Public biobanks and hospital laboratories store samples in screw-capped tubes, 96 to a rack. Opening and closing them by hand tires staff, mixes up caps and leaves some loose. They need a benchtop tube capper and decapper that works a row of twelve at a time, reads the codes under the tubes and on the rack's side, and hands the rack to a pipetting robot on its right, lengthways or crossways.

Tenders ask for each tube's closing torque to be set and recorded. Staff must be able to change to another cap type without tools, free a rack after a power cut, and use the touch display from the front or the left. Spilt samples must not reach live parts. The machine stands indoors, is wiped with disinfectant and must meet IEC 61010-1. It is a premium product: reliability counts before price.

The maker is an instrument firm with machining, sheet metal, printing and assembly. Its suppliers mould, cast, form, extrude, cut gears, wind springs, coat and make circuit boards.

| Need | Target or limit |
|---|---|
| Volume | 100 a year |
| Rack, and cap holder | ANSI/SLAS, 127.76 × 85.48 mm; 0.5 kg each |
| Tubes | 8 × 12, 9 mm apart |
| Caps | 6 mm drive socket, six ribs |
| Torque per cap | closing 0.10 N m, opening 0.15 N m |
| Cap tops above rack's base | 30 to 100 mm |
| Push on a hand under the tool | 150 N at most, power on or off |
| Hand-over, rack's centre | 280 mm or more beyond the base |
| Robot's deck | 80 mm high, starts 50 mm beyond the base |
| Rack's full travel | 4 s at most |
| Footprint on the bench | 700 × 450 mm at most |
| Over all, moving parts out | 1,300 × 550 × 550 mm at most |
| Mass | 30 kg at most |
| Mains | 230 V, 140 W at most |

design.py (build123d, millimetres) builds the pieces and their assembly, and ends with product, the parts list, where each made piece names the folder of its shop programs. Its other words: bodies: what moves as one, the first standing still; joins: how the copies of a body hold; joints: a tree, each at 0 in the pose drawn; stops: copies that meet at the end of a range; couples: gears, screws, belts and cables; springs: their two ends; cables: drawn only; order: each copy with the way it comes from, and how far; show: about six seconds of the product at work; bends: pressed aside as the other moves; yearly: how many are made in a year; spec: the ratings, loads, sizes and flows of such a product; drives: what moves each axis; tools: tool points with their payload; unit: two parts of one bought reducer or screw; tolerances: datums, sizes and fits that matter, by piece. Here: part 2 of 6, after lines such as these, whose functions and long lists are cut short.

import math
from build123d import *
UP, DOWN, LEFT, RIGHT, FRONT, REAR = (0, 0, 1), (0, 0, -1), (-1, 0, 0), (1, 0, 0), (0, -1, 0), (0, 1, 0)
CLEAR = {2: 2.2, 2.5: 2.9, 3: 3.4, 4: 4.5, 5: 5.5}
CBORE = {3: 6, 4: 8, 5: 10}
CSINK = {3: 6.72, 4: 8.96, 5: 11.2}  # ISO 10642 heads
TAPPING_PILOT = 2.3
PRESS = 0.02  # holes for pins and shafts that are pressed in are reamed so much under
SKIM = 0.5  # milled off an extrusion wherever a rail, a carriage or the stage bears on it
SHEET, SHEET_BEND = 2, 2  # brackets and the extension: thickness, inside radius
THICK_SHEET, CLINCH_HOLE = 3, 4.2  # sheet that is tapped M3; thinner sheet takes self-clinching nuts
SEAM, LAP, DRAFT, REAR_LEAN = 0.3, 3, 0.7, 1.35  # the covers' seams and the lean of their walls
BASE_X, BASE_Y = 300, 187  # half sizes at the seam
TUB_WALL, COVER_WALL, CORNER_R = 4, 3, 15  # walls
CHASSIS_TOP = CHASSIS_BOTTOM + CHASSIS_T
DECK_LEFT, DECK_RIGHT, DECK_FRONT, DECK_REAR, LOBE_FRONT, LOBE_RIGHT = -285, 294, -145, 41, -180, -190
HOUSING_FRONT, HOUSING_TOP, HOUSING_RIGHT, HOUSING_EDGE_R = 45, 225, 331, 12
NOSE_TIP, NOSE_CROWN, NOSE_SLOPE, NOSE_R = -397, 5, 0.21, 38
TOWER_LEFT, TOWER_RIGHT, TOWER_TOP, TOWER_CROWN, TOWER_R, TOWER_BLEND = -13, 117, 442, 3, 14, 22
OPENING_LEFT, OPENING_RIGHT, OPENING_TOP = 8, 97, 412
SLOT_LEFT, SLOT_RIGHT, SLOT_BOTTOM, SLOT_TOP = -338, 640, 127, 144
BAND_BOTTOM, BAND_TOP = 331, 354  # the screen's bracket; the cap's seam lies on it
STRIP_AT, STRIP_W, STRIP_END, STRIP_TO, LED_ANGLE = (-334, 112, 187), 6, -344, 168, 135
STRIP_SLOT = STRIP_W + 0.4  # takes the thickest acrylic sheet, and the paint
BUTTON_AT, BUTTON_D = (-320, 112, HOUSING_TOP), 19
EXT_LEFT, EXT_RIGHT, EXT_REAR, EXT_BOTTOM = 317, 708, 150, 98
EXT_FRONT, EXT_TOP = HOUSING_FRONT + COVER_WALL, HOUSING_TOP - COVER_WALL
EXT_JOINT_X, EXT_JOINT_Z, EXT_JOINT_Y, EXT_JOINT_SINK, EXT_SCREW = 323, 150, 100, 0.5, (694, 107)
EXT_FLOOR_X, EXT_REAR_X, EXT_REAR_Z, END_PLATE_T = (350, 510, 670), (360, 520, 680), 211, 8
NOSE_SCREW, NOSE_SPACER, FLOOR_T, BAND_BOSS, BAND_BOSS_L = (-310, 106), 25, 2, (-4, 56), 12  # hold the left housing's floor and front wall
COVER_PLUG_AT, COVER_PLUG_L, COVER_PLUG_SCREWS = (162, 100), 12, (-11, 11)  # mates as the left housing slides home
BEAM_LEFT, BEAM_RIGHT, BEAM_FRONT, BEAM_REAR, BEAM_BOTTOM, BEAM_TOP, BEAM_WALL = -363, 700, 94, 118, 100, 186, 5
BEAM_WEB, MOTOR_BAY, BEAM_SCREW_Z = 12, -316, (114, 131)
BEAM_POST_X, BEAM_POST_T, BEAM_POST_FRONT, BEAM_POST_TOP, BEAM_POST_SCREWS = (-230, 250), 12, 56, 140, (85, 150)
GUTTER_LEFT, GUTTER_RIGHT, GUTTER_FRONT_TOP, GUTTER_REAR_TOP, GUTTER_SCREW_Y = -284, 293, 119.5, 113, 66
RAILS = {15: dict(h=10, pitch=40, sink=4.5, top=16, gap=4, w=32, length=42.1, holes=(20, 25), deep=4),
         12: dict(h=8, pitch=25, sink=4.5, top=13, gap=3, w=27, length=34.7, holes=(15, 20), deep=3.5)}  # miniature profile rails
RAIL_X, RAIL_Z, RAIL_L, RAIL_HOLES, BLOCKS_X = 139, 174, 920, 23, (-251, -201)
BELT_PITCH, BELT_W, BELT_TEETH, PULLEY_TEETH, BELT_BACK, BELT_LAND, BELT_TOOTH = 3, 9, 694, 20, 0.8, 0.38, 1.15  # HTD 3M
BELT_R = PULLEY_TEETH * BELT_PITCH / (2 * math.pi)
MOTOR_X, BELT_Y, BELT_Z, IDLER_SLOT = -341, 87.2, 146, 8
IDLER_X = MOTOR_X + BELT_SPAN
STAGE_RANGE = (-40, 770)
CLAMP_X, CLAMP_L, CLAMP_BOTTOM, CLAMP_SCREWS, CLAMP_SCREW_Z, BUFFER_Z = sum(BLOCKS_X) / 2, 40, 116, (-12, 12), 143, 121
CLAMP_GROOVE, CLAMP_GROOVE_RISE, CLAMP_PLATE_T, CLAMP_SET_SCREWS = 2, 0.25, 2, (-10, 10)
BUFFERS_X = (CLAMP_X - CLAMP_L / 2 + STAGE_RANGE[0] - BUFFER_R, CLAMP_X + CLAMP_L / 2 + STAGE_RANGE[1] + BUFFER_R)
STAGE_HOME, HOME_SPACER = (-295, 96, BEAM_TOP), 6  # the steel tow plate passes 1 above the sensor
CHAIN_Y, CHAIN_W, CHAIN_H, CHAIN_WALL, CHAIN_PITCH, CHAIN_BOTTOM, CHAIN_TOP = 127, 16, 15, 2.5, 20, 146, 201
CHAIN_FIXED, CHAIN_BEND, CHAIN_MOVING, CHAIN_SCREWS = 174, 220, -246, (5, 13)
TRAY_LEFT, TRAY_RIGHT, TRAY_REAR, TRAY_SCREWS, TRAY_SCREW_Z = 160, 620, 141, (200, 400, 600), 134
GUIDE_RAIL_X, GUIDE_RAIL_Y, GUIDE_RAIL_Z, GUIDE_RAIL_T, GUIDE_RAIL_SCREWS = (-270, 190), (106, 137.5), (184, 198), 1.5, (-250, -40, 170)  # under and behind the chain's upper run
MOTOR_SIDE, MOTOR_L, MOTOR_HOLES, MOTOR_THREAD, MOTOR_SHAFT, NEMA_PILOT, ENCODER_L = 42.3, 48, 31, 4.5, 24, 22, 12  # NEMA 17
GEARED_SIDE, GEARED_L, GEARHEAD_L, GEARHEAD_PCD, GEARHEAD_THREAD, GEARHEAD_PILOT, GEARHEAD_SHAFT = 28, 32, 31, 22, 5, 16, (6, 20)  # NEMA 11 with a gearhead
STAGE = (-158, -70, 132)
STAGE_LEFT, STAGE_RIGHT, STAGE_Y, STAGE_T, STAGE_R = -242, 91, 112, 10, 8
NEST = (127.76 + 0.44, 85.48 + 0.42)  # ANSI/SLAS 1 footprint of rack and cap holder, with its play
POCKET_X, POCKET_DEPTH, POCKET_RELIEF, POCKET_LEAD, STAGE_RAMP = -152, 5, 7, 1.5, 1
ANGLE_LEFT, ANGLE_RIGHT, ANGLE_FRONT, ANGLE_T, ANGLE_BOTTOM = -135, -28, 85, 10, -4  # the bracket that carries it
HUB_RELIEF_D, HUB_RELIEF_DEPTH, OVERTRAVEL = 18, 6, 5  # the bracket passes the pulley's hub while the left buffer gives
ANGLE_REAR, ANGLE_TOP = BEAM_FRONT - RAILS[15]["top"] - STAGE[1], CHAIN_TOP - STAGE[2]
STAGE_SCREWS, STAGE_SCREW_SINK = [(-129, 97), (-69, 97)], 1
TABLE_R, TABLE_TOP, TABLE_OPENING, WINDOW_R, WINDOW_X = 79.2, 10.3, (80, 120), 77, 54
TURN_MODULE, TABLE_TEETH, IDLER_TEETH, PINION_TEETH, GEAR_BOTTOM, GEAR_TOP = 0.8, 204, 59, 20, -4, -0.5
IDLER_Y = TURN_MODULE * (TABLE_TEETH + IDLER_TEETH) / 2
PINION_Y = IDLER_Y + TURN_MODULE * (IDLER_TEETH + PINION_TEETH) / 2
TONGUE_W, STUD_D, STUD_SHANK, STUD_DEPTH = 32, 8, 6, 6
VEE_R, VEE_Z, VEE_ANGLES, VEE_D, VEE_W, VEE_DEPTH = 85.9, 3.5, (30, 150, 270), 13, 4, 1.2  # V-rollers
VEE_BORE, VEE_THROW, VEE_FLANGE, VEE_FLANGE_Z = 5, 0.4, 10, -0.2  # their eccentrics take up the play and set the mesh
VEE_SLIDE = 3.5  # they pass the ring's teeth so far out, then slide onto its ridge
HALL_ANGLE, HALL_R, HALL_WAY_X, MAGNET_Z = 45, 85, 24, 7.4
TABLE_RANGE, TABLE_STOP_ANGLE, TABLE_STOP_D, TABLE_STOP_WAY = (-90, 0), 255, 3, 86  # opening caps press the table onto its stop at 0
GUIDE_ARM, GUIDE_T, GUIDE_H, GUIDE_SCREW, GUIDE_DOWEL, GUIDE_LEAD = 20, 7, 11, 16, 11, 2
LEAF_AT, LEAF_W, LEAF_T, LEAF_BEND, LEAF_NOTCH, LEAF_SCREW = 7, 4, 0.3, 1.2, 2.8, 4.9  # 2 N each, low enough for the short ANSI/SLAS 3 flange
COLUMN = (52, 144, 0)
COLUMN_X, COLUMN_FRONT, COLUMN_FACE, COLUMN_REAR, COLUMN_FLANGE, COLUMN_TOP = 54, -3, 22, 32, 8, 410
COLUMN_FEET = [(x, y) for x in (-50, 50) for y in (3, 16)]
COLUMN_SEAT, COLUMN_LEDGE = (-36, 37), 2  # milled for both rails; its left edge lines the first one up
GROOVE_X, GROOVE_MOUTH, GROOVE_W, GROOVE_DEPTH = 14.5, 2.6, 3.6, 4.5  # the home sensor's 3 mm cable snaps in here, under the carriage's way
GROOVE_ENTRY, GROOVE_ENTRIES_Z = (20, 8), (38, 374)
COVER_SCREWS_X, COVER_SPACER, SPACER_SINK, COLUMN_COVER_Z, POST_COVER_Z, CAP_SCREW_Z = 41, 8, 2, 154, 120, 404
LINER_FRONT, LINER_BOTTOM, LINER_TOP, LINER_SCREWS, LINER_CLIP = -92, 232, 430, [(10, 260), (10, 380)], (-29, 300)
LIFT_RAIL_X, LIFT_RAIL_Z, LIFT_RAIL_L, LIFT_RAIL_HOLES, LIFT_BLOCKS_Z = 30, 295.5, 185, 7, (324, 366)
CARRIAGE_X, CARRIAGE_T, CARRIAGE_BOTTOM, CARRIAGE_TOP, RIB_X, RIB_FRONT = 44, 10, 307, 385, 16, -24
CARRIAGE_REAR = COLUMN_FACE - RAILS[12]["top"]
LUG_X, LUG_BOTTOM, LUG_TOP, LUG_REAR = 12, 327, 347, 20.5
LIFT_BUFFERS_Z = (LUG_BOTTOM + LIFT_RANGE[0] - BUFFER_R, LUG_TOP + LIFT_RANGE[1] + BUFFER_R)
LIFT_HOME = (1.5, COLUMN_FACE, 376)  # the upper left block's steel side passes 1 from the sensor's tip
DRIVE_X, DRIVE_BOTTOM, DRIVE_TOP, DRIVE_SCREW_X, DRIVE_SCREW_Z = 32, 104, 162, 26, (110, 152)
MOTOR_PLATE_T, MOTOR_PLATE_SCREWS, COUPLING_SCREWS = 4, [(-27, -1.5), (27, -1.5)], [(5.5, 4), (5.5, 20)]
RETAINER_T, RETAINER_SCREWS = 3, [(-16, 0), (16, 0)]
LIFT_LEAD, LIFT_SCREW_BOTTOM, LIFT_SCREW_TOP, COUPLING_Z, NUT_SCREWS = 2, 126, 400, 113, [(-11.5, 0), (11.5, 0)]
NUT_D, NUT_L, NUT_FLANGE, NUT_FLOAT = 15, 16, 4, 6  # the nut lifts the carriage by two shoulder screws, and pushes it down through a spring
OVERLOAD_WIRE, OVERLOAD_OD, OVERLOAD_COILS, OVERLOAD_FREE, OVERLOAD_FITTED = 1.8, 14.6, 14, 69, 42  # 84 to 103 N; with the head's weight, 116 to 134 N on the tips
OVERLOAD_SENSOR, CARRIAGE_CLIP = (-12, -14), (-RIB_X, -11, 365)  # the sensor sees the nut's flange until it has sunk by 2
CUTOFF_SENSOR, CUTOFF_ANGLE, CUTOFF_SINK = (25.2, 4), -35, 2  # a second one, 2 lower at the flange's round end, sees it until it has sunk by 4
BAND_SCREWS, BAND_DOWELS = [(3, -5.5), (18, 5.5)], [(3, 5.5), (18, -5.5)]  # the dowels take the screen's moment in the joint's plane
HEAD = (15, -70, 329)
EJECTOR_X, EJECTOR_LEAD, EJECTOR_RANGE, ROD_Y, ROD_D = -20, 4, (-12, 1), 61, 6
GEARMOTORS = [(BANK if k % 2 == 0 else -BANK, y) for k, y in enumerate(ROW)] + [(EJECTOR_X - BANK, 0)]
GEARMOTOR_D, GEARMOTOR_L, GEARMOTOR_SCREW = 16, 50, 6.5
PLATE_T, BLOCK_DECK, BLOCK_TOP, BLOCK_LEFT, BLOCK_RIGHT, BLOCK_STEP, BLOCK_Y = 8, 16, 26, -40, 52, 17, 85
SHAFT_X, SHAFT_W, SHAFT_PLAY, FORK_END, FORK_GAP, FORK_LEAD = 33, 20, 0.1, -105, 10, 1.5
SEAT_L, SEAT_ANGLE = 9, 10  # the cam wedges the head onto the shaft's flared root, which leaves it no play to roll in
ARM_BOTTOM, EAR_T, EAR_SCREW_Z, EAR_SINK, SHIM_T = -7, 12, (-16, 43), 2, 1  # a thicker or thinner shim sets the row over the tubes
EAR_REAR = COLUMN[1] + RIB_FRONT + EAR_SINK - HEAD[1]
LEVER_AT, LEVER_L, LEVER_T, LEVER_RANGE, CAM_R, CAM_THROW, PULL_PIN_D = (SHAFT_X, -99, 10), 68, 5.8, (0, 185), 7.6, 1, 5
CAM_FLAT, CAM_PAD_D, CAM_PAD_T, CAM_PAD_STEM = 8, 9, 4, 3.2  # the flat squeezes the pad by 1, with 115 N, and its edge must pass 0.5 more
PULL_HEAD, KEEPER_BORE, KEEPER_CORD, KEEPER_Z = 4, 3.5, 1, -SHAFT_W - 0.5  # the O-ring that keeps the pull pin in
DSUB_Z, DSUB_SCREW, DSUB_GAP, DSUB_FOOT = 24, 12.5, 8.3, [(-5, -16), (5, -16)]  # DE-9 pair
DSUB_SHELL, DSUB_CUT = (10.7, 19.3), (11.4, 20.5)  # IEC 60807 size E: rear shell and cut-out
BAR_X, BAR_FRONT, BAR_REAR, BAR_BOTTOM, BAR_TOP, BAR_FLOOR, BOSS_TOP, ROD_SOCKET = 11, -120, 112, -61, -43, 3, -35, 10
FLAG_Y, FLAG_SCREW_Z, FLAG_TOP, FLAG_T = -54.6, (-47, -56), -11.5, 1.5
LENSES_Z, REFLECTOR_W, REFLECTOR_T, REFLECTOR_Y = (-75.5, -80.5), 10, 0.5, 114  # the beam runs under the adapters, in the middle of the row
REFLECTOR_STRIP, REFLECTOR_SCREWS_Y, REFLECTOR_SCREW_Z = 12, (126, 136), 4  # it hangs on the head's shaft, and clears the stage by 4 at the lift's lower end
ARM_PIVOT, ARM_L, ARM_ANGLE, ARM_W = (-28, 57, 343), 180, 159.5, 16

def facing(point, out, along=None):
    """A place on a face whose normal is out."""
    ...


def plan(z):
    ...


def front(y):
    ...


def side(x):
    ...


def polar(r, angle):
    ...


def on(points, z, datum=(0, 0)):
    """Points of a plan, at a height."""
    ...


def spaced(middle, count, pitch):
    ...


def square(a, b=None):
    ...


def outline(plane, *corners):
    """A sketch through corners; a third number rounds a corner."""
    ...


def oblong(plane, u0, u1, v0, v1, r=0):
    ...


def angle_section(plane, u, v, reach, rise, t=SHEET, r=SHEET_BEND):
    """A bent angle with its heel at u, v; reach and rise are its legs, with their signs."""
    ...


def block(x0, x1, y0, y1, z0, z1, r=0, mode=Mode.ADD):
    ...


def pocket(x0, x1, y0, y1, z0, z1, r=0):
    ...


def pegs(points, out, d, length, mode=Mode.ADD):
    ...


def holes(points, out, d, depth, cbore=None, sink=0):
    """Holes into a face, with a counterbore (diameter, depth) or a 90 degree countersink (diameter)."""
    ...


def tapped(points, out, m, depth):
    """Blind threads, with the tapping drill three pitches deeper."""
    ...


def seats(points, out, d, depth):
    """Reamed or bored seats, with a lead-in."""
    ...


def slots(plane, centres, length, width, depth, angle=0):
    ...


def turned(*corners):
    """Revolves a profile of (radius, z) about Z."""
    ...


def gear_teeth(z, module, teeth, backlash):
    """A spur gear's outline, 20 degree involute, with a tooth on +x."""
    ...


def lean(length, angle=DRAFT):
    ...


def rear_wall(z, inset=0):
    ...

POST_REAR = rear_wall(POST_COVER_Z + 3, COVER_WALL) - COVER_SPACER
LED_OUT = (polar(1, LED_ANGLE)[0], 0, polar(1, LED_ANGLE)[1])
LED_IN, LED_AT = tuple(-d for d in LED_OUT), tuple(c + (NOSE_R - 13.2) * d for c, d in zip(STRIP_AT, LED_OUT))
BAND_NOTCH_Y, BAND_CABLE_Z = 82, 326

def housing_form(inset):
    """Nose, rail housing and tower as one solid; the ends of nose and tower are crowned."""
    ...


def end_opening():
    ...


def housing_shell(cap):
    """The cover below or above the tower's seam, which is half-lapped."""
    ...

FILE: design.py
def strip_profile(inner, outer, play=0):
    """The status light: part of a ring about the centre of the nose's shoulder."""
    with BuildSketch(front(STRIP_AT[1])) as sketch:
        with Locations((STRIP_AT[0], STRIP_AT[2])):
            Circle(outer)
            Circle(inner, mode=Mode.SUBTRACT)
            end = STRIP_END - STRIP_AT[0] + play
            Polygon((end, lean(-end, 180 - STRIP_TO) - play), (end, 2 * outer), (polar(2 * outer, STRIP_TO)[0], polar(2 * outer, STRIP_TO)[1] - play), align=None, mode=Mode.INTERSECT)
    return sketch.sketch


NOSE_FLOOR_Z = BEAM_BOTTOM - NOSE_SPACER - FLOOR_T


def housing_floor(x0, x1):
    """Closes the housing where it overhangs the base."""
    with BuildPart() as floor:
        add(housing_form(COVER_WALL + 0.05))
        split(bisect_by=plan(NOSE_FLOOR_Z + FLOOR_T), keep=Keep.BOTTOM)
        extrude(floor.faces().sort_by(Axis.Z)[-1], FLOOR_T, dir=DOWN, mode=Mode.REPLACE)
        block(x0, x1, 0, BASE_Y, NOSE_FLOOR_Z, NOSE_FLOOR_Z + FLOOR_T, mode=Mode.INTERSECT)
    return floor.part


def make_nose_floor():
    with BuildPart() as floor:
        add(housing_floor(NOSE_TIP, -BASE_X))
        holes(on([NOSE_SCREW], NOSE_FLOOR_Z), DOWN, CLEAR[4], FLOOR_T)
    return floor.part


def make_end_floor():
    return housing_floor(BASE_X, HOUSING_RIGHT)


COVER_SOCKET_X = BEAM_POST_X[0] - BEAM_POST_T / 2
COVER_PLUG_X = COVER_SOCKET_X - 2 * COVER_PLUG_L
PLUG_TAB_T, PLUG_TAB_Z = 8, (COVER_PLUG_AT[1] - 16, COVER_PLUG_AT[1] + 16)
PLUG_TAB = [(COVER_PLUG_AT[0] - 6, z) for z in PLUG_TAB_Z[::-1]] + [(rear_wall(z, COVER_WALL), z) for z in PLUG_TAB_Z]


def cover_plug_screws(x):
    return [(x, COVER_PLUG_AT[0], COVER_PLUG_AT[1] + z) for z in COVER_PLUG_SCREWS]


def make_plug_tab():
    """Cemented to the left housing's rear wall."""
    with BuildPart() as tab:
        extrude(outline(side(COVER_PLUG_X), *PLUG_TAB), PLUG_TAB_T, dir=LEFT)
        holes(cover_plug_screws(COVER_PLUG_X), RIGHT, TAPPING_PILOT, PLUG_TAB_T)
    return tab.part


def make_left_housing():
    notch = [(0, BAND_BOTTOM - 0.5), (BAND_NOTCH_Y - 14, BAND_BOTTOM - 0.5), (BAND_NOTCH_Y - 11, BAND_CABLE_Z - 4), (BAND_NOTCH_Y, BAND_CABLE_Z - 4), (BAND_NOTCH_Y, TOWER_TOP), (0, TOWER_TOP)]
    x, y = BAND_BOSS
    with BuildPart() as housing:
        add(housing_shell(False))
        split(bisect_by=side(COLUMN[0] - SEAM / 2), keep=Keep.BOTTOM)
        extrude(outline(side(ARM_PIVOT[0]), *notch), OPENING_LEFT + 1 - ARM_PIVOT[0], dir=RIGHT, mode=Mode.SUBTRACT)  # the screen's bracket and cable
        extrude(strip_profile(NOSE_R - 5, NOSE_R + 2, 0.1), STRIP_SLOT / 2, both=True, mode=Mode.SUBTRACT)
        holes([BUTTON_AT], UP, BUTTON_D + 0.4, COVER_WALL + 1)
        with BuildSketch(plan(BAND_BOTTOM - 0.5)):  # a boss and its rib, screwed to the screen's bracket
            with Locations(BAND_BOSS):
                Circle(3.5)
            add(oblong(Plane.XY, TOWER_LEFT + 1, x, y - 1.3, y + 1.3))
        extrude(amount=-BAND_BOSS_L, taper=2 * DRAFT)
        pegs([(x, y, BAND_BOTTOM)], DOWN, 6, 0.5)
        holes([(x, y, BAND_BOTTOM)], UP, TAPPING_PILOT, BAND_BOSS_L + 0.5)
    return housing.part


def make_right_housing():
    with BuildPart() as housing:
        add(housing_shell(False))
        split(bisect_by=side(COLUMN[0] + SEAM / 2), keep=Keep.TOP)
        add(end_opening(), mode=Mode.SUBTRACT)
        holes([(EXT_JOINT_X, EXT_JOINT_Y, HOUSING_TOP)], UP, 3.8, COVER_WALL)
    return housing.part


def make_tower_cap():
    with BuildPart() as cap:
        add(housing_shell(True))
        holes([(*COLUMN[:2], TOWER_TOP)], UP, 6, COVER_WALL)  # a key through here winds the head up by hand
    return cap.part


def make_light_strip():
    with BuildPart() as strip:
        extrude(strip_profile(NOSE_R - 12, NOSE_R), STRIP_W / 2, both=True)
        with Locations(facing(LED_AT, LED_OUT, REAR)):  # the lamp's notch
            Box(STRIP_W, 5.1, 18, mode=Mode.SUBTRACT)
    return strip.part


EXT_FLAP, TRAY_LIP = 17, 16  # the cover's rear flap and the floor's front lip


def make_extension_cover():
    t, r = SHEET, SHEET_BEND
    with BuildPart() as cover:
        extrude(outline(side(EXT_LEFT), (EXT_FRONT, EXT_BOTTOM), (EXT_FRONT, EXT_TOP, r + t), (EXT_REAR, EXT_TOP, r + t), (EXT_REAR, EXT_TOP - EXT_FLAP),
                        (EXT_REAR - t, EXT_TOP - EXT_FLAP), (EXT_REAR - t, EXT_TOP - t, r), (EXT_FRONT + t, EXT_TOP - t, r), (EXT_FRONT + t, EXT_BOTTOM)),
                EXT_RIGHT - EXT_LEFT, dir=RIGHT)
        pocket(EXT_LEFT, SLOT_RIGHT, EXT_FRONT, EXT_FRONT + t, SLOT_BOTTOM, SLOT_TOP)
        holes([(EXT_JOINT_X, EXT_FRONT, EXT_JOINT_Z)], FRONT, CLINCH_HOLE, t)
        holes([(EXT_JOINT_X, EXT_JOINT_Y, EXT_TOP)], UP, CLINCH_HOLE, t)
        holes([(EXT_SCREW[0], EXT_FRONT, EXT_SCREW[1])], FRONT, CLEAR[3], t)
        holes([(x, EXT_REAR, EXT_REAR_Z) for x in EXT_REAR_X], REAR, CLEAR[3], t)
    return cover.part


BEAM_MIDDLE = (BEAM_FRONT + BEAM_REAR) / 2


def make_extension_floor():
    t, r, y0, y1, top = SHEET, SHEET_BEND, EXT_FRONT + SHEET, EXT_REAR - SHEET, EXT_TOP - 5
    with BuildPart() as floor:
        extrude(outline(side(EXT_LEFT), (y0, EXT_BOTTOM + TRAY_LIP), (y0, EXT_BOTTOM, r + t), (y1, EXT_BOTTOM, r + t), (y1, top), (y1 - t, top),
                        (y1 - t, EXT_BOTTOM + t, r), (y0 + t, EXT_BOTTOM + t, r), (y0 + t, EXT_BOTTOM + TRAY_LIP)), EXT_RIGHT - EXT_LEFT, dir=RIGHT)
        holes([(x, BEAM_MIDDLE, EXT_BOTTOM) for x in EXT_FLOOR_X], DOWN, CLEAR[4], t)
        holes([(EXT_SCREW[0], y0, EXT_SCREW[1])], FRONT, CLINCH_HOLE, t)
        holes([(x, y1, EXT_REAR_Z) for x in EXT_REAR_X], REAR, CLINCH_HOLE, t)
    return floor.part


END_SCREWS_Y = (BEAM_MIDDLE - 6, BEAM_MIDDLE + 6)


def make_end_plate():
    gap = 2 * SHEET + SEAM
    with BuildPart() as plate:
        extrude(oblong(side(0), EXT_FRONT + gap, EXT_REAR - gap, EXT_BOTTOM + SHEET + SEAM, EXT_TOP - SHEET - SEAM, 3), END_PLATE_T, dir=RIGHT)
        holes([(END_PLATE_T, y, BELT_Z) for y in END_SCREWS_Y], RIGHT, CLEAR[4], END_PLATE_T, sink=CSINK[4])
    return plate.part


# ================================================================ stage axis
RAIL_LEDGE_Z = RAIL_Z + 7.5  # lines the rail up
BEAM_SECTION = [(BEAM_FRONT, BEAM_BOTTOM), (BEAM_REAR, BEAM_BOTTOM), (BEAM_REAR, GUIDE_RAIL_Z[0]), (GUIDE_RAIL_Y[0] - 1, GUIDE_RAIL_Z[0]), (GUIDE_RAIL_Y[0] - 1, BEAM_TOP),
                (BEAM_FRONT - 2, BEAM_TOP), (BEAM_FRONT - 2, RAIL_LEDGE_Z), (BEAM_FRONT, RAIL_LEDGE_Z)]
BEAM_CELLS = [(BEAM_FRONT + BEAM_WALL, BEAM_REAR - BEAM_WALL, z0, z1)
              for z0, z1 in ((BEAM_BOTTOM + BEAM_WALL, BELT_Z - BEAM_WEB / 2), (BELT_Z + BEAM_WEB / 2, GUIDE_RAIL_Z[0] - BEAM_WALL))]
GUIDE_RAIL_HOLES = [(x, GUIDE_RAIL_Y[0] + 4) for x in GUIDE_RAIL_SCREWS]
GUTTER_SCREWS = [(x, GUTTER_SCREW_Y) for x in BEAM_POST_X]
BEAM_SCREWS = [(x, BEAM_REAR - BEAM_WALL, z) for x in BEAM_POST_X + (COLUMN[0] - DRIVE_SCREW_X, COLUMN[0] + DRIVE_SCREW_X) for z in BEAM_SCREW_Z]
RAIL_SCREWS_X = spaced(RAIL_X, RAIL_HOLES, RAILS[15]["pitch"])
STAGE_MOTOR_SCREWS = [(MOTOR_X + x, BEAM_FRONT, BELT_Z + z) for x, z in square(MOTOR_HOLES)]


def make_beam():
    length = BEAM_RIGHT - BEAM_LEFT
    with BuildPart() as beam:
        extrude(outline(side(BEAM_LEFT), *BEAM_SECTION), length, dir=RIGHT)
        for cell in BEAM_CELLS:
            extrude(oblong(side(BEAM_LEFT), *cell), length, dir=RIGHT, mode=Mode.SUBTRACT)
        pocket(BEAM_LEFT, MOTOR_BAY, BEAM_FRONT + BEAM_WALL, BEAM_REAR, BEAM_BOTTOM, BEAM_TOP)  # the front wall goes on as the motor's plate
        holes([(MOTOR_X, BEAM_FRONT, BELT_Z)], FRONT, NEMA_PILOT + 0.1, BEAM_WALL)
        holes(STAGE_MOTOR_SCREWS, FRONT, CLEAR[3], BEAM_WALL)
        holes([(x, BEAM_FRONT, RAIL_Z) for x in RAIL_SCREWS_X], FRONT, 3, BEAM_WALL)
        holes([(x, BEAM_FRONT, BUFFER_Z) for x in BUFFERS_X], FRONT, 4, BEAM_WALL)
        holes([(x, BEAM_FRONT, z) for x, _, z in BEAM_SCREWS], FRONT, CLEAR[5], BEAM_REAR - BEAM_FRONT, cbore=(CBORE[5], BEAM_WALL))
        slots(front(BEAM_MIDDLE), [(IDLER_X, BELT_Z)], IDLER_SLOT + CLEAR[5], CLEAR[5], BEAM_REAR - BEAM_FRONT)
        slots(front(BEAM_FRONT), [(IDLER_X, BELT_Z)], IDLER_SLOT + 11, 11, 1)  # the idler stands on a washer that slides here
        holes([(x, BEAM_REAR, TRAY_SCREW_Z) for x in TRAY_SCREWS], REAR, 3, BEAM_WALL)
        holes([(x, BEAM_MIDDLE, BEAM_BOTTOM) for x in EXT_FLOOR_X] + on([NOSE_SCREW], BEAM_BOTTOM), DOWN, 4, BEAM_WALL)
        holes(on(GUIDE_RAIL_HOLES, GUIDE_RAIL_Z[0]), UP, 3, BEAM_WALL)
        tapped([STAGE_HOME], UP, 3, 7)
        tapped([(BEAM_RIGHT, y, BELT_Z) for y in END_SCREWS_Y], RIGHT, 4, 13)
    return beam.part


def make_beam_post():
    with BuildPart() as post:
        extrude(outline(side(0), (BEAM_POST_FRONT, CHASSIS_TOP), (POST_REAR - 6, CHASSIS_TOP), (POST_REAR, CHASSIS_TOP + 6), (POST_REAR, BEAM_POST_TOP, 3),
                        (BEAM_REAR, BEAM_POST_TOP), (BEAM_REAR, BEAM_BOTTOM), (BEAM_POST_FRONT, BEAM_BOTTOM, 3)), BEAM_POST_T / 2, both=True)
        holes([(BEAM_POST_T / 2, BEAM_REAR - 2, BEAM_BOTTOM + 2)], RIGHT, 7, BEAM_POST_T)  # clears the beam's corner
        extrude(oblong(side(0), 96, 152, 48, 82, 10), BEAM_POST_T, both=True, mode=Mode.SUBTRACT)  # cables pass here
        tapped([(0, y, CHASSIS_TOP) for y in BEAM_POST_SCREWS], DOWN, 5, 13)
        tapped([(0, BEAM_REAR, z) for z in BEAM_SCREW_Z], FRONT, 5, 12)
        tapped([(0, POST_REAR, POST_COVER_Z)], REAR, 4, 9)
        tapped([(0, GUTTER_SCREW_Y, BEAM_BOTTOM)], UP, 4, 8)
        holes(cover_plug_screws(BEAM_POST_T / 2), RIGHT, 3, BEAM_POST_T)
    return post.part


def make_gutter():
    """Floors the gap behind the slot: what is spilt or dropped there reaches neither the supply nor the boards."""
    t, r, y0, y1, z = SHEET, SHEET_BEND, DECK_REAR, BEAM_FRONT, BEAM_BOTTOM
    with BuildPart() as gutter:
        extrude(outline(side(GUTTER_LEFT), (y0, GUTTER_FRONT_TOP), (y0, z, r + t), (y1, z, r + t), (y1, GUTTER_REAR_TOP), (y1 - t, GUTTER_REAR_TOP),
                        (y1 - t, z + t, r), (y0 + t, z + t, r), (y0 + t, GUTTER_FRONT_TOP)), GUTTER_RIGHT - GUTTER_LEFT, dir=RIGHT)
        holes(on(GUTTER_SCREWS, z), DOWN, CLEAR[4], t)
    return gutter.part


def make_chain_tray():
    post = BEAM_POST_X[1]
    with BuildPart() as tray:
        extrude(angle_section(side(TRAY_LEFT), BEAM_REAR, CHAIN_BOTTOM, TRAY_REAR - BEAM_REAR, TRAY_SCREW_Z - 6 - CHAIN_BOTTOM), TRAY_RIGHT - TRAY_LEFT, dir=RIGHT)
        pocket(post - 9, post + 9, BEAM_REAR, TRAY_REAR, BEAM_BOTTOM, BEAM_POST_TOP + 0.8)
        holes([(x, BEAM_REAR, TRAY_SCREW_Z) for x in TRAY_SCREWS], FRONT, CLEAR[3], SHEET)
        holes([(CHAIN_FIXED + x, CHAIN_Y, CHAIN_BOTTOM) for x in CHAIN_SCREWS], UP, CLINCH_HOLE, SHEET)
    return tray.part


def make_chain_guide():
    """Carries the chain's upper run and keeps it off the lift screw."""
    (x0, x1), (y0, y1), (z0, z1), t = GUIDE_RAIL_X, GUIDE_RAIL_Y, GUIDE_RAIL_Z, GUIDE_RAIL_T
    with BuildPart() as guide:
        extrude(angle_section(side(x0), y1, z0, y0 - y1, z1 - z0, t, t), x1 - x0, dir=RIGHT)
        holes(on(GUIDE_RAIL_HOLES, z0), DOWN, CLEAR[3], t)
    return guide.part


ANGLE_FACE, ANGLE_SEAT, ANGLE_SEAT_REAR = ANGLE_REAR - ANGLE_T + SKIM, ANGLE_BOTTOM + ANGLE_T - SKIM, STAGE_Y + 4
BLOCK_SCREWS = [(x + u - STAGE[0], ANGLE_FACE, RAIL_Z + v - STAGE[2]) for x in BLOCKS_X for u, v in square(*RAILS[15]["holes"])]
CLAMP_HOLES = [(CLAMP_X + x - STAGE[0], ANGLE_FACE, CLAMP_SCREW_Z - STAGE[2]) for x in CLAMP_SCREWS]
TOW_SCREWS = [(CHAIN_MOVING + x - STAGE[0], ANGLE_FACE + ANGLE_T / 2) for x in CHAIN_SCREWS]
HUB_RELIEF = (MOTOR_X - STAGE[0] - STAGE_RANGE[0] + OVERTRAVEL, ANGLE_REAR, BELT_Z - STAGE[2])


def make_stage_bracket():
    with BuildPart() as bracket:
        block(ANGLE_LEFT, ANGLE_RIGHT, ANGLE_FRONT, ANGLE_REAR, ANGLE_BOTTOM, ANGLE_BOTTOM + ANGLE_T)
        block(ANGLE_LEFT, ANGLE_RIGHT, ANGLE_FACE, ANGLE_REAR, ANGLE_BOTTOM, ANGLE_TOP)
        pocket(ANGLE_LEFT, ANGLE_RIGHT, ANGLE_FRONT, ANGLE_SEAT_REAR, ANGLE_SEAT, ANGLE_TOP)
        holes([HUB_RELIEF], REAR, HUB_RELIEF_D, HUB_RELIEF_DEPTH)
        holes(BLOCK_SCREWS, FRONT, CLEAR[3], ANGLE_T, cbore=(CBORE[3], 1))
        holes(CLAMP_HOLES, FRONT, CLEAR[3], ANGLE_T)
        holes(on(STAGE_SCREWS, ANGLE_BOTTOM), DOWN, 4, ANGLE_T)
        tapped(on(TOW_SCREWS, ANGLE_TOP), UP, 3, 6.5)
    return bracket.part


def make_tow_plate():
    x = CHAIN_MOVING - STAGE[0]
    with BuildPart() as plate:
        block(x, x + sum(CHAIN_SCREWS), ANGLE_FACE, CHAIN_Y + CHAIN_W / 2 - STAGE[1], ANGLE_TOP, ANGLE_TOP + THICK_SHEET, 2)
        holes(on(TOW_SCREWS, ANGLE_TOP), DOWN, CLEAR[3], THICK_SHEET)
        holes([(u, CHAIN_Y - STAGE[1], ANGLE_TOP) for u, _ in TOW_SCREWS], DOWN, 3, THICK_SHEET)
    return plate.part


# The clamp's datum: the middle of its front face, level with the pulleys.
CLAMP_BELT_Y, CLAMP_LAND, CLAMP_BACK = BELT_Y - STAGE[1] - ANGLE_REAR, BELT_LAND - BELT_R, -BELT_R - BELT_BACK
CLAMP_DEPTH, CLAMP_SLOT_DEPTH, CLAMP_SLOT_BOTTOM = CLAMP_BELT_Y + BELT_W / 2 + 0.8, BELT_W + 1, CLAMP_BACK - CLAMP_PLATE_T - 1.2
CLAMP_GROOVES = [(x, CLAMP_DEPTH, CLAMP_LAND + CLAMP_GROOVE_RISE) for x in spaced(BELT_PITCH / 2 - (CLAMP_X - MOTOR_X) % BELT_PITCH, 13, BELT_PITCH)]


def make_belt_clamp():
    """Two set screws press a plate against the belt's lower run, and its teeth into the grooves."""
    bottom = CLAMP_BOTTOM - BELT_Z
    with BuildPart() as clamp:
        block(-CLAMP_L / 2, CLAMP_L / 2, 0, CLAMP_DEPTH, bottom, 3)
        holes(CLAMP_GROOVES, REAR, CLAMP_GROOVE, CLAMP_SLOT_DEPTH)
        pocket(-CLAMP_L / 2, CLAMP_L / 2, CLAMP_DEPTH - CLAMP_SLOT_DEPTH, CLAMP_DEPTH, CLAMP_SLOT_BOTTOM, CLAMP_LAND)
        holes([(x, CLAMP_BELT_Y, bottom) for x in CLAMP_SET_SCREWS], DOWN, 4, CLAMP_SLOT_BOTTOM - bottom, cbore=(CLEAR[4], 7))
        tapped([(x, 0, CLAMP_SCREW_Z - BELT_Z) for x in CLAMP_SCREWS], FRONT, 3, 8)
    return clamp.part


def make_clamp_plate():
    with BuildPart() as plate:
        block(1 - CLAMP_L / 2, CLAMP_L / 2 - 1, CLAMP_BELT_Y - BELT_W / 2, CLAMP_BELT_Y + BELT_W / 2, CLAMP_BACK - CLAMP_PLATE_T, CLAMP_BACK, 1)
    return plate.part


# ================================================================ stage and turntable
VEE_SEAT = VEE_Z + VEE_W / 2 + 0.5
HALL_PLACE = Pos(*polar(HALL_R, HALL_ANGLE)) * Rot(0, 0, HALL_ANGLE)
HALL_RUN = (HALL_PLACE.position.X - HALL_WAY_X) / math.sin(math.radians(HALL_ANGLE))  # its cable's groove runs so far along the tangent, then to the rear
HALL_BEND = tuple((HALL_PLACE * Pos(0, HALL_RUN)).position)[:2]
GUIDES = [Pos(x, y, TABLE_TOP) * Rot(0, 0, a) for (x, y), a in zip(square(NEST[1], NEST[0]), (180, 90, 270, 0))]
GUIDE_HOLES, GUIDE_PINS = ([(GUIDE_T / 2, -along), (-along, GUIDE_T / 2)] for along in (GUIDE_SCREW, GUIDE_DOWEL))
GUIDE_SCREWS, GUIDE_DOWELS = ([tuple((place * Pos(*hole)).position)[:2] for place in GUIDES for hole in pair] for pair in (GUIDE_HOLES, GUIDE_PINS))
LEAF_SEATS = [Pos(0, -LEAF_AT) * Rot(0, 0, -90), Pos(-LEAF_AT, 0)]  # on a guide's two arms
SPRUNG_SEATS = [[], LEAF_SEATS[:1], LEAF_SEATS[1:], LEAF_SEATS]  # those that face the first guide's corner
GEARHEAD_SCREWS = [polar(GEARHEAD_PCD / 2, a) for a in range(45, 360, 90)]

def make_stage():
    tongue, end, floor = TONGUE_W / 2, PINION_Y + 15, STAGE_T - POCKET_DEPTH
    with BuildPart() as stage:
        extrude(outline(Plane.XY, (STAGE_LEFT, -STAGE_Y, STAGE_R), (STAGE_RIGHT, -STAGE_Y, STAGE_R), (STAGE_RIGHT, STAGE_Y, 2), (tongue, STAGE_Y, 4),
                        (tongue, end, 3), (-tongue, end, 3), (-tongue, STAGE_Y, 4), (STAGE_LEFT, STAGE_Y, 2)), STAGE_T, dir=UP)
        chamfer(stage.edges().group_by(Axis.Z)[0], STAGE_RAMP)  # runs up onto the support roller
        # the cap holder's pocket, both ways round, with relieved corners and a lead-in
        with BuildSketch(plan(floor)):
            with Locations((POCKET_X, 0)):
                for w, h in (NEST, NEST[::-1]):
                    Rectangle(w, h)
                    with GridLocations(w - 2, h - 2, 2, 2):
                        Circle(POCKET_RELIEF / 2)
        extrude(amount=POCKET_DEPTH, mode=Mode.SUBTRACT)
        for w, h in (NEST, NEST[::-1]):
            x, y = w / 2 + POCKET_LEAD, h / 2 + POCKET_LEAD
            extrude(oblong(plan(STAGE_T), POCKET_X - x, POCKET_X + x, -y, y, POCKET_LEAD + 0.5), POCKET_LEAD, dir=DOWN, taper=45, mode=Mode.SUBTRACT)
        holes([(0, 0, 0)], DOWN, 2 * TABLE_R + 1, STAGE_T, cbore=(2 * TABLE_R + 3.6, VEE_SEAT))
        # from below: the stop pin's quarter turn, the rollers' pockets, long enough to slide them onto the ridge, and the sensor's groove
        with BuildSketch(Plane(Rot(0, 0, TABLE_STOP_ANGLE + TABLE_RANGE[0]))) as way:
            Circle(TABLE_STOP_WAY)
            with Locations((-TABLE_STOP_D / 2, -TABLE_STOP_D / 2)):
                Rectangle(2 * TABLE_STOP_WAY, 2 * TABLE_STOP_WAY, align=Align.MIN, mode=Mode.INTERSECT)
            fillet([v for v in way.vertices() if max(v.X, v.Y) > TABLE_R], 2.2)
        extrude(amount=VEE_SEAT, mode=Mode.SUBTRACT)
        for a in VEE_ANGLES:
            slots(Plane.XY, [polar(VEE_R, a)], VEE_D + 2 * VEE_SLIDE + 1, VEE_D + 1.5, VEE_SEAT, a)
        holes(on([polar(VEE_R, a) for a in VEE_ANGLES], 0), DOWN, 3, STAGE_T)
        slots(Plane(HALL_PLACE), [(0, HALL_RUN / 2 - 2.5)], HALL_RUN + 10, 5, STAGE_T - 1.5, 90)
        slots(Plane.XY, [(HALL_WAY_X, HALL_BEND[1] + 10)], 25, 5, STAGE_T - 1.5, 90)
        pocket(ANGLE_LEFT - 4, ANGLE_RIGHT + 4, ANGLE_FRONT, STAGE_Y + 5, 0, ANGLE_SEAT, 3.5)
        holes(on(STAGE_SCREWS, STAGE_T), UP, CLEAR[4], STAGE_T, cbore=(CBORE[4], STAGE_SCREW_SINK))
        seats([(0, IDLER_Y, 0)], DOWN, STUD_SHANK, STUD_DEPTH + 1)
        holes([(0, PINION_Y, STAGE_T)], UP, 8, STAGE_T, cbore=(GEARHEAD_PILOT + 0.1, 2.2))
        holes(on(GEARHEAD_SCREWS, 0, (0, PINION_Y)), DOWN, CLEAR[3], STAGE_T, cbore=(CBORE[3], 4))
    return stage.part


RIDGE_R = VEE_R - VEE_D / 2 + VEE_DEPTH - 0.04  # where the ridge's flanks would meet
TABLE_PROFILE = [(TABLE_R, GEAR_TOP), (TABLE_R, VEE_Z - RIDGE_R + TABLE_R), (RIDGE_R - 0.2, VEE_Z - 0.2), (RIDGE_R - 0.2, VEE_Z + 0.2),
                 (TABLE_R, VEE_Z + RIDGE_R - TABLE_R), (TABLE_R, TABLE_TOP - 0.4), (TABLE_R - 0.4, TABLE_TOP)]
MAGNET_ANGLES, MAGNET_DEPTH = [HALL_ANGLE - end for end in TABLE_RANGE], 2.2
TURN_BACKLASH, HEAD_BACKLASH = 0.08, 0.04


def make_turntable():
    height = TABLE_TOP - GEAR_BOTTOM
    with BuildPart() as table:
        extrude(gear_teeth(GEAR_BOTTOM, TURN_MODULE, TABLE_TEETH, TURN_BACKLASH), GEAR_TOP - GEAR_BOTTOM, dir=UP)
        turned((0, GEAR_TOP), *TABLE_PROFILE, (0, TABLE_TOP))
        with BuildSketch(plan(GEAR_BOTTOM)) as openings:
            Circle(WINDOW_R)
            Rectangle(2 * WINDOW_X, 2 * WINDOW_R, mode=Mode.SUBTRACT)
            Rectangle(*TABLE_OPENING)
            fillet([v for v in openings.vertices() if abs(v.Y) > 1], 4)
        extrude(amount=height, mode=Mode.SUBTRACT)
        holes(on(GUIDE_SCREWS, GEAR_BOTTOM), DOWN, CLEAR[3], height, cbore=(CBORE[3], 8))
        holes(on(GUIDE_DOWELS, GEAR_BOTTOM), DOWN, 2 - PRESS, height)
        for a in MAGNET_ANGLES:
            holes([(*polar(TABLE_R, a), MAGNET_Z)], (*polar(1, a), 0), 3.1, MAGNET_DEPTH)
        holes([(*polar(RIDGE_R, TABLE_STOP_ANGLE), VEE_Z)], (*polar(1, TABLE_STOP_ANGLE), 0), TABLE_STOP_D - PRESS, 9)
    return table.part


def make_rack_guide():
    """Datum: the corner of the rack's nest."""
    arm, t, h = GUIDE_ARM, GUIDE_T, GUIDE_H
    with BuildPart() as guide:
        extrude(outline(Plane.XY, (0, 0), (0, -arm), (t, -arm, 1), (t, t, 3), (-arm, t, 1), (-arm, 0)), h, dir=UP)
        chamfer([e for e in guide.edges().group_by(Axis.Z)[-1] if e.center().X < 0.1 and e.center().Y < 0.1], GUIDE_LEAD)
        holes([(0, 0, h)], UP, 6, h)
        tapped(on(GUIDE_HOLES, 0), DOWN, 3, 6.5)
        holes(on(GUIDE_PINS, 0), DOWN, 2 + PRESS, 4)
        for seat in LEAF_SEATS:
            extrude(oblong(Plane(seat), -LEAF_W / 2 - 0.5, LEAF_W / 2 + 0.5, -LEAF_NOTCH, LEAF_NOTCH, 1.5), h, dir=UP, mode=Mode.SUBTRACT)
            tapped([(seat * Pos(0, LEAF_SCREW, h)).position], UP, 2, 4.5)
    return guide.part


LEAF_HEEL = [(GUIDE_T, GUIDE_H + LEAF_T), (1.5, GUIDE_H + LEAF_T), (-0.9, 1.7), (-0.35, 0.4)]  # its outside, from the nest's face and floor


def make_rack_spring():
    """A long ramp that pushes the rack into the nest's front left corner."""
    with BuildPart() as leaf:
        with BuildSketch(side(0)):
            with BuildLine():
                FilletPolyline(*LEAF_HEEL, radius=LEAF_BEND + LEAF_T)
                offset(amount=LEAF_T, side=Side.LEFT)
            make_face()
        extrude(amount=LEAF_W / 2, both=True)
        holes([(0, LEAF_SCREW, GUIDE_H + LEAF_T)], UP, CLEAR[2], LEAF_T)
    return leaf.part


VEE_BOTTOM, VEE_KEY = VEE_Z - VEE_W / 2, (-3.6, 1.5)  # a pin spanner turns the eccentric by this hole


def vee_place(angle):
    """A V-roller's axis, with its eccentric in the middle of its travel."""
    return Pos(*polar(VEE_R, angle)) * Rot(0, 0, angle + 90) * Pos(-VEE_THROW, 0)


def make_vee_eccentric():
    r, flange, top = (VEE_BORE - 0.02) / 2, VEE_FLANGE / 2, VEE_SEAT - 0.3
    with BuildPart() as eccentric:
        turned((0, VEE_FLANGE_Z), (flange, VEE_FLANGE_Z), (flange, VEE_BOTTOM - 0.3), (3.4, VEE_BOTTOM - 0.3), (3.4, VEE_BOTTOM), (r, VEE_BOTTOM), (r, top - 0.2), (r - 0.2, top), (0, top))
        holes([(VEE_THROW, 0, VEE_FLANGE_Z)], DOWN, 3.1, top - VEE_FLANGE_Z)
        holes([(VEE_KEY[0], 0, VEE_FLANGE_Z)], DOWN, VEE_KEY[1], VEE_BOTTOM - VEE_FLANGE_Z)
    return eccentric.part


def make_idler_gear():
    with BuildPart() as gear:
        extrude(gear_teeth(GEAR_BOTTOM, TURN_MODULE, IDLER_TEETH, TURN_BACKLASH), -0.1 - GEAR_BOTTOM, dir=UP)
        holes([(0, 0, GEAR_BOTTOM)], DOWN, STUD_D, 4, cbore=(13, 0.9))
    return gear.part


def make_idler_stud():
    shank, journal = (STUD_SHANK + 0.032) / 2, (STUD_D - 0.08) / 2  # H7/x6 in the stage
    with BuildPart() as stud:
        turned((0, -4.5), (5.7, -4.5), (6, -4.2), (6, -3.2), (journal, -3.2), (journal, 0), (shank, 0), (shank, STUD_DEPTH - 0.5), (shank - 0.3, STUD_DEPTH), (0, STUD_DEPTH))
    return stud.part


PINION_BOTTOM, PINION_HUB_R, PINION_SCREW_Z = STAGE_T - GEARHEAD_SHAFT[1], 6.5, -7.2


def make_pinion():
    with BuildPart() as pinion:
        extrude(gear_teeth(GEAR_BOTTOM - 0.2, TURN_MODULE, PINION_TEETH, TURN_BACKLASH), 3.9, dir=UP)
        pegs([(0, 0, PINION_BOTTOM)], UP, 2 * PINION_HUB_R, GEAR_BOTTOM - PINION_BOTTOM)
        seats([(0, 0, GEAR_BOTTOM + 3.7)], UP, GEARHEAD_SHAFT[0], 12)
        holes([(PINION_HUB_R, 0, PINION_SCREW_Z)], RIGHT, 3, PINION_HUB_R)
    return pinion.part


# ================================================================ lift
COLUMN_INSIDE, COLUMN_WEB = COLUMN_X - COLUMN_FLANGE, COLUMN_FACE - COLUMN_LEDGE
GROOVE_FLOOR = COLUMN_FACE + GROOVE_DEPTH
GROOVE_FLANK = [(GROOVE_W / 2, COLUMN_WEB), (GROOVE_MOUTH / 2, COLUMN_FACE + 0.5), (GROOVE_W / 2, COLUMN_FACE + 1.5), (GROOVE_W / 2, GROOVE_FLOOR - 1), (GROOVE_W / 2 - 1, GROOVE_FLOOR)]
COLUMN_SECTION = [(-COLUMN_X, COLUMN_FRONT), (-COLUMN_INSIDE, COLUMN_FRONT), (-COLUMN_INSIDE, COLUMN_WEB),
                  *[(GROOVE_X - x, y) for x, y in GROOVE_FLANK], *[(GROOVE_X + x, y) for x, y in GROOVE_FLANK[::-1]], (COLUMN_INSIDE, COLUMN_WEB),
                  (COLUMN_INSIDE, COLUMN_FRONT), (COLUMN_X, COLUMN_FRONT), (COLUMN_X, COLUMN_REAR - 4), (COLUMN_X - 4, COLUMN_REAR),
                  (4 - COLUMN_X, COLUMN_REAR), (-COLUMN_X, COLUMN_REAR - 4)]
LIFT_RAIL_SCREWS = [(s * LIFT_RAIL_X, z) for s in (-1, 1) for z in spaced(LIFT_RAIL_Z, LIFT_RAIL_HOLES, RAILS[12]["pitch"])]
LIFT_BLOCKS = [(s * LIFT_RAIL_X, z) for s in (-1, 1) for z in LIFT_BLOCKS_Z]
CARRIAGE_SCREWS = [(x + v, z + u) for x, z in LIFT_BLOCKS for u, v in square(*RAILS[12]["holes"])]
DRIVE_SCREWS = [(s * DRIVE_SCREW_X, z) for s in (-1, 1) for z in DRIVE_SCREW_Z]
DRIVE_FRONT, BAND_Z = BEAM_REAR - COLUMN[1], (BAND_BOTTOM + BAND_TOP) / 2
SHAFT_IN_COLUMN = HEAD[0] + SHAFT_X - COLUMN[0]
NUT_Z = CARRIAGE_TOP + NUT_FLOAT
OVERLOAD_SEAT = NUT_Z - NUT_L - OVERLOAD_FITTED


def make_column():
    t = COLUMN_REAR - COLUMN_WEB
    with BuildPart() as column:
        extrude(outline(plan(CHASSIS_TOP), *COLUMN_SECTION), COLUMN_TOP - CHASSIS_TOP, dir=UP)
        pocket(*COLUMN_SEAT, COLUMN_WEB, COLUMN_FACE, CHASSIS_TOP, COLUMN_TOP)
        slots(front(COLUMN_FACE), [(GROOVE_X, z) for z in GROOVE_ENTRIES_Z], *GROOVE_ENTRY, GROOVE_DEPTH, 90)
        holes([(x, COLUMN_FACE, z) for x, z in LIFT_RAIL_SCREWS] + [LIFT_HOME], FRONT, 3, t)
        holes([(0, COLUMN_FACE, z) for z in LIFT_BUFFERS_Z], FRONT, 4, t)
        holes([(s * COVER_SCREWS_X, COLUMN_REAR, CAP_SCREW_Z) for s in (-1, 1)], REAR, 4, t)
        holes([(s * COVER_SCREWS_X, COLUMN_REAR, COLUMN_COVER_Z) for s in (-1, 1)], REAR, 4, t, cbore=(9, SPACER_SINK))
        holes([(x, COLUMN_REAR, COUPLING_Z + z) for x, z in COUPLING_SCREWS], REAR, 6, t)  # the key reaches the coupling here
        holes([(x, COLUMN_REAR, z) for x, z in DRIVE_SCREWS], REAR, CLEAR[5], t, sink=CSINK[5])
        holes([(-COLUMN_X, y, BAND_Z + z) for y, z in BAND_SCREWS], LEFT, 4, COLUMN_FLANGE)
        seats([(-COLUMN_X, y, BAND_Z + z) for y, z in BAND_DOWELS], LEFT, 5 - PRESS, COLUMN_FLANGE)
        holes([(COLUMN_X, y, z) for y, z in LINER_SCREWS], RIGHT, 4, COLUMN_FLANGE)
        tapped(on(COLUMN_FEET, CHASSIS_TOP), DOWN, 4, 13)
    return column.part


def make_column_liner():
    """Darkens the tower's opening and holds the loop of the head's cable."""
    with BuildPart() as liner:
        extrude(oblong(side(COLUMN_X), LINER_FRONT, COLUMN_FACE, LINER_BOTTOM, LINER_TOP, 8), SHEET, dir=RIGHT)
        holes([(COLUMN_X, y, z) for y, z in LINER_SCREWS + [LINER_CLIP]], LEFT, CLEAR[4], SHEET)
    return liner.part


BEARINGS = {"608": (8, 22, 7, 12.5), "683": (3, 7, 3, 4.3)}  # bore, outside, width, inner ring
THRUST_BOTTOM = DRIVE_TOP - 2 * BEARINGS["608"][2]
LIFT_MOTOR_Z = DRIVE_BOTTOM - MOTOR_PLATE_T


def make_drive_block():
    """Carries the lift's motor and bearings, and ties the column to the beam."""
    height = DRIVE_TOP - DRIVE_BOTTOM
    with BuildPart() as drive:
        block(-DRIVE_X, DRIVE_X, DRIVE_FRONT, COLUMN_FACE, DRIVE_BOTTOM, DRIVE_TOP, 2)
        seats([(0, 0, DRIVE_TOP)], UP, BEARINGS["608"][1], DRIVE_TOP - THRUST_BOTTOM)
        holes([(0, 0, DRIVE_BOTTOM)], DOWN, 19, height)
        seats([(0, 0, DRIVE_BOTTOM)], DOWN, NEMA_PILOT + 0.1, THRUST_BOTTOM - 4 - DRIVE_BOTTOM)
        tapped(on(MOTOR_PLATE_SCREWS, DRIVE_BOTTOM), DOWN, 4, 9.5)
        tapped(on(RETAINER_SCREWS, DRIVE_TOP), UP, 3, 6)
        tapped([(x, COLUMN_FACE, z) for x, z in DRIVE_SCREWS], REAR, 5, 11)
        tapped([(s * DRIVE_SCREW_X, DRIVE_FRONT, z) for s in (-1, 1) for z in BEAM_SCREW_Z], FRONT, 5, 12)
        holes([(x, COLUMN_FACE, COUPLING_Z + z) for x, z in COUPLING_SCREWS], REAR, 6, COLUMN_FACE)  # the key reaches the coupling here
    return drive.part


def make_motor_plate():
    """The lift's motor comes off with it, from below."""
    with BuildPart() as plate:
        block(-DRIVE_X, DRIVE_X, 1 - COLUMN_FACE, COLUMN_FACE - 1, LIFT_MOTOR_Z, DRIVE_BOTTOM, 3)
        holes([(0, 0, DRIVE_BOTTOM)], UP, NEMA_PILOT + 0.2, MOTOR_PLATE_T)
        holes(on(square(MOTOR_HOLES), DRIVE_BOTTOM), UP, CLEAR[3], MOTOR_PLATE_T, sink=CSINK[3])
        holes(on(MOTOR_PLATE_SCREWS, DRIVE_BOTTOM), UP, CLEAR[4], MOTOR_PLATE_T)
    return plate.part


def make_bearing_retainer():
    with BuildPart() as retainer:
        extrude(outline(Plane.XY, (-26, 0, 5), (0, -21, 12), (26, 0, 5), (0, 21, 12)), RETAINER_T, dir=UP)
        holes([(0, 0, RETAINER_T)], UP, 19, RETAINER_T)
        holes(on(RETAINER_SCREWS, RETAINER_T), UP, CLEAR[3], RETAINER_T)
    return retainer.part


def make_lift_carriage():
    face, height = CARRIAGE_REAR - CARRIAGE_T, CARRIAGE_TOP - CARRIAGE_BOTTOM
    with BuildPart() as carriage:
        block(-CARRIAGE_X, CARRIAGE_X, face, CARRIAGE_REAR, CARRIAGE_BOTTOM, CARRIAGE_TOP)
        block(-RIB_X, RIB_X, RIB_FRONT, face, CARRIAGE_BOTTOM, CARRIAGE_TOP)
        block(-LUG_X, LUG_X, CARRIAGE_REAR, LUG_REAR, LUG_BOTTOM, LUG_TOP)  # meets the buffers
        pocket(SHAFT_IN_COLUMN - SHAFT_W / 2, SHAFT_IN_COLUMN + SHAFT_W / 2, RIB_FRONT, RIB_FRONT + EAR_SINK + SHIM_T, CARRIAGE_BOTTOM, CARRIAGE_TOP)
        holes([(x, face, z) for x, z in CARRIAGE_SCREWS], FRONT, CLEAR[3], CARRIAGE_T, cbore=(CBORE[3], 3))
        tapped([(SHAFT_IN_COLUMN, RIB_FRONT + EAR_SINK + SHIM_T, HEAD[2] + z) for z in EAR_SCREW_Z], FRONT, 5, 9)
        holes([(0, 0, CARRIAGE_TOP)], UP, 11, height)
        seats([(0, 0, CARRIAGE_TOP)], UP, NUT_D, CARRIAGE_TOP - OVERLOAD_SEAT)  # guides the nut and its spring
        tapped(on(NUT_SCREWS + [OVERLOAD_SENSOR], CARRIAGE_TOP), UP, 3, 9)
        holes(on([CUTOFF_SENSOR], CARRIAGE_TOP), UP, 6.4, CUTOFF_SINK)  # its spacer stands in here
        tapped(on([CUTOFF_SENSOR], CARRIAGE_TOP - CUTOFF_SINK), UP, 3, 7)
        tapped([CARRIAGE_CLIP], LEFT, 4, 7)
    return carriage.part


def make_overload_spring():
    return make_ring(OVERLOAD_OD - 2 * OVERLOAD_WIRE, OVERLOAD_OD, OVERLOAD_FITTED)


def shaft_plan(z, width, start, end, lead=0):
    """The head shaft, or its channel, from above: it flares toward the head's rear face."""
    half, root = width / 2, BLOCK_Y - SEAT_L + (width - SHAFT_W) / 2 / lean(1, SEAT_ANGLE)
    flank = [(half - lead, start), *[(half, start + 2 * lead)] * bool(lead), (half, root), (half + lean(end - root, SEAT_ANGLE), end)]
    return outline(plan(z), *[(SHAFT_X + x, y) for x, y in flank], *[(SHAFT_X - x, y) for x, y in flank[::-1]])


SEAT_END, SHOULDER_Y, SHAFT_LEFT = BLOCK_Y + 0.5, BLOCK_Y + 4, SHAFT_X - (SHAFT_W - SHAFT_PLAY) / 2


def make_head_shaft():
    width, ear, low, high = SHAFT_W - SHAFT_PLAY, EAR_REAR - EAR_T, CARRIAGE_BOTTOM - HEAD[2], CARRIAGE_TOP - HEAD[2]
    with BuildPart() as shaft:
        extrude(shaft_plan(SHAFT_PLAY, width, FORK_END, SEAT_END, FORK_LEAD), width, dir=UP)
        extrude(oblong(side(SHAFT_X), FORK_END, EAR_REAR, SHAFT_PLAY, SHAFT_W, 3), SHAFT_W, both=True, mode=Mode.INTERSECT)
        extrude(outline(side(SHAFT_X), (BLOCK_Y, SHAFT_PLAY), (SHOULDER_Y, SHAFT_PLAY, 3.5), (SHOULDER_Y, ARM_BOTTOM), (ear, ARM_BOTTOM, 3.5), (ear, low, 2), (EAR_REAR, low),
                        (EAR_REAR, high), (ear, high, 2), (ear, BLOCK_TOP, 8), (SHOULDER_Y, BLOCK_TOP), (SHOULDER_Y, SHAFT_W, 3.5), (BLOCK_Y, SHAFT_W)), width / 2, both=True)
        pocket(SHAFT_X - FORK_GAP / 2, SHAFT_X + FORK_GAP / 2, FORK_END - 5, 4 - BLOCK_Y, 0, SHAFT_W, 3.5)
        seats([(SHAFT_X + width / 2, *LEVER_AT[1:])], RIGHT, PULL_PIN_D, SHAFT_W)
        holes([(SHAFT_X, ear, z) for z in EAR_SCREW_Z], FRONT, CLEAR[5], EAR_T)
        tapped([(SHAFT_X + x, BLOCK_Y + DSUB_GAP - y, BLOCK_TOP) for x, y in DSUB_FOOT], UP, 3, 6.5)
        tapped([(SHAFT_LEFT, y, REFLECTOR_SCREW_Z) for y in REFLECTOR_SCREWS_Y], LEFT, 3, 7)
    return shaft.part


LIGHT_Z = sum(LENSES_Z) / 2


def make_reflector_hanger():
    """Datum: its heel, on the shaft's left side; X is up, and Z runs to the left."""
    low, high, bottom = REFLECTOR_SCREW_Z - 7, REFLECTOR_SCREW_Z + 7, LIGHT_Z - REFLECTOR_W / 2
    near, far = SHAFT_LEFT - REFLECTOR_STRIP / 2, SHAFT_LEFT + REFLECTOR_STRIP / 2
    with BuildPart() as hanger:
        extrude(angle_section(side(low), 0, 0, REFLECTOR_SCREWS_Y[1] + 5 - REFLECTOR_Y, 10), high - low, dir=RIGHT)
        extrude(outline(front(0), (low, 10), (low, near, 3), (bottom, near, 1), (bottom, far, 1), (high, far, 3), (high, 10)), SHEET, dir=REAR)
        holes([(REFLECTOR_SCREW_Z, y - REFLECTOR_Y, 0) for y in REFLECTOR_SCREWS_Y], DOWN, CLEAR[3], SHEET)
    return hanger.part


def make_head_shim():
    half = SHAFT_W / 2 - 0.3
    with BuildPart() as shim:
        extrude(oblong(front(0), -half, half, CARRIAGE_BOTTOM - HEAD[2], CARRIAGE_TOP - HEAD[2], 1), SHIM_T, dir=REAR)
        holes([(0, 0, z) for z in EAR_SCREW_Z], FRONT, CLEAR[5], SHIM_T)
    return shim.part


def make_head_lever():
    """An eccentric that presses the head onto the shaft's seat; it snaps onto its flat as the handle comes to the hood."""
    with BuildPart() as lever:
        with BuildSketch(side(0)) as shape:
            with Locations((CAM_THROW, 0)):
                Circle(CAM_R)
            add(oblong(Plane.XY, CAM_FLAT, 2 * CAM_R, -CAM_R, CAM_R), mode=Mode.SUBTRACT)
            add(outline(Plane.XY, (0, 0), (0, -LEVER_L, 2.5), (LEVER_T, -LEVER_L, 2.5), (LEVER_T, 0)))
            fillet([v for v in shape.vertices() if -CAM_R < v.Y < -CAM_R / 2], 2.5)
        extrude(amount=FORK_GAP / 2 - 0.1, both=True)
        seats([(FORK_GAP / 2 - 0.1, 0, 0)], RIGHT, PULL_PIN_D, FORK_GAP)
    return lever.part


def make_pull_pin():
    r, groove, tip = (PULL_PIN_D - 0.05) / 2, KEEPER_BORE / 2, -SHAFT_W - 4
    with BuildPart() as pin:
        turned((0, tip), (r - 0.6, tip), (r, tip + 1), (r, KEEPER_Z - 0.75), (groove, KEEPER_Z - 0.75), (groove, KEEPER_Z + 0.75), (r, KEEPER_Z + 0.75),
               (r, 0), (4.5, 0), (4.5, PULL_HEAD - 0.5), (4, PULL_HEAD), (0, PULL_HEAD))
    return pin.part


def dsub_bracket(screw_hole):
    t, (w, h) = THICK_SHEET, DSUB_CUT
    with BuildPart() as bracket:
        extrude(angle_section(side(-SHAFT_W / 2), 0, 0, -23, DSUB_Z + 18, t, t), SHAFT_W, dir=RIGHT)
        extrude(oblong(front(0), -w / 2, w / 2, DSUB_Z - h / 2, DSUB_Z + h / 2, 1), t, dir=FRONT, mode=Mode.SUBTRACT)
        holes([(0, 0, DSUB_Z + s * DSUB_SCREW) for s in (-1, 1)], REAR, screw_hole, t)
        holes(on(DSUB_FOOT, t), UP, CLEAR[3], t)
    return bracket.part


def make_plug_bracket():
    return dsub_bracket(2.5)


def make_socket_bracket():
    """The socket's screws pass through it into the hood."""
    return dsub_bracket(CLEAR[2.5])


# ================================================================ head
RODS = [(0, -ROD_Y), (0, ROD_Y)]
GEARMOTOR_SCREWS = [(x, y + s * GEARMOTOR_SCREW) for x, y in GEARMOTORS for s in (-1, 1)]
GATE_AT = (-BAR_X - FLAG_T / 2, FLAG_Y)
GATE_SCREW = (GATE_AT[0] - 10, FLAG_Y + 2)
SEAT_683, WIDTH_683, RELIEF_683, GEAR_WELL = BEARINGS["683"][1] - PRESS / 2, BEARINGS["683"][2], 5.8, 1  # a motor's gear stands in its well while the motor is out
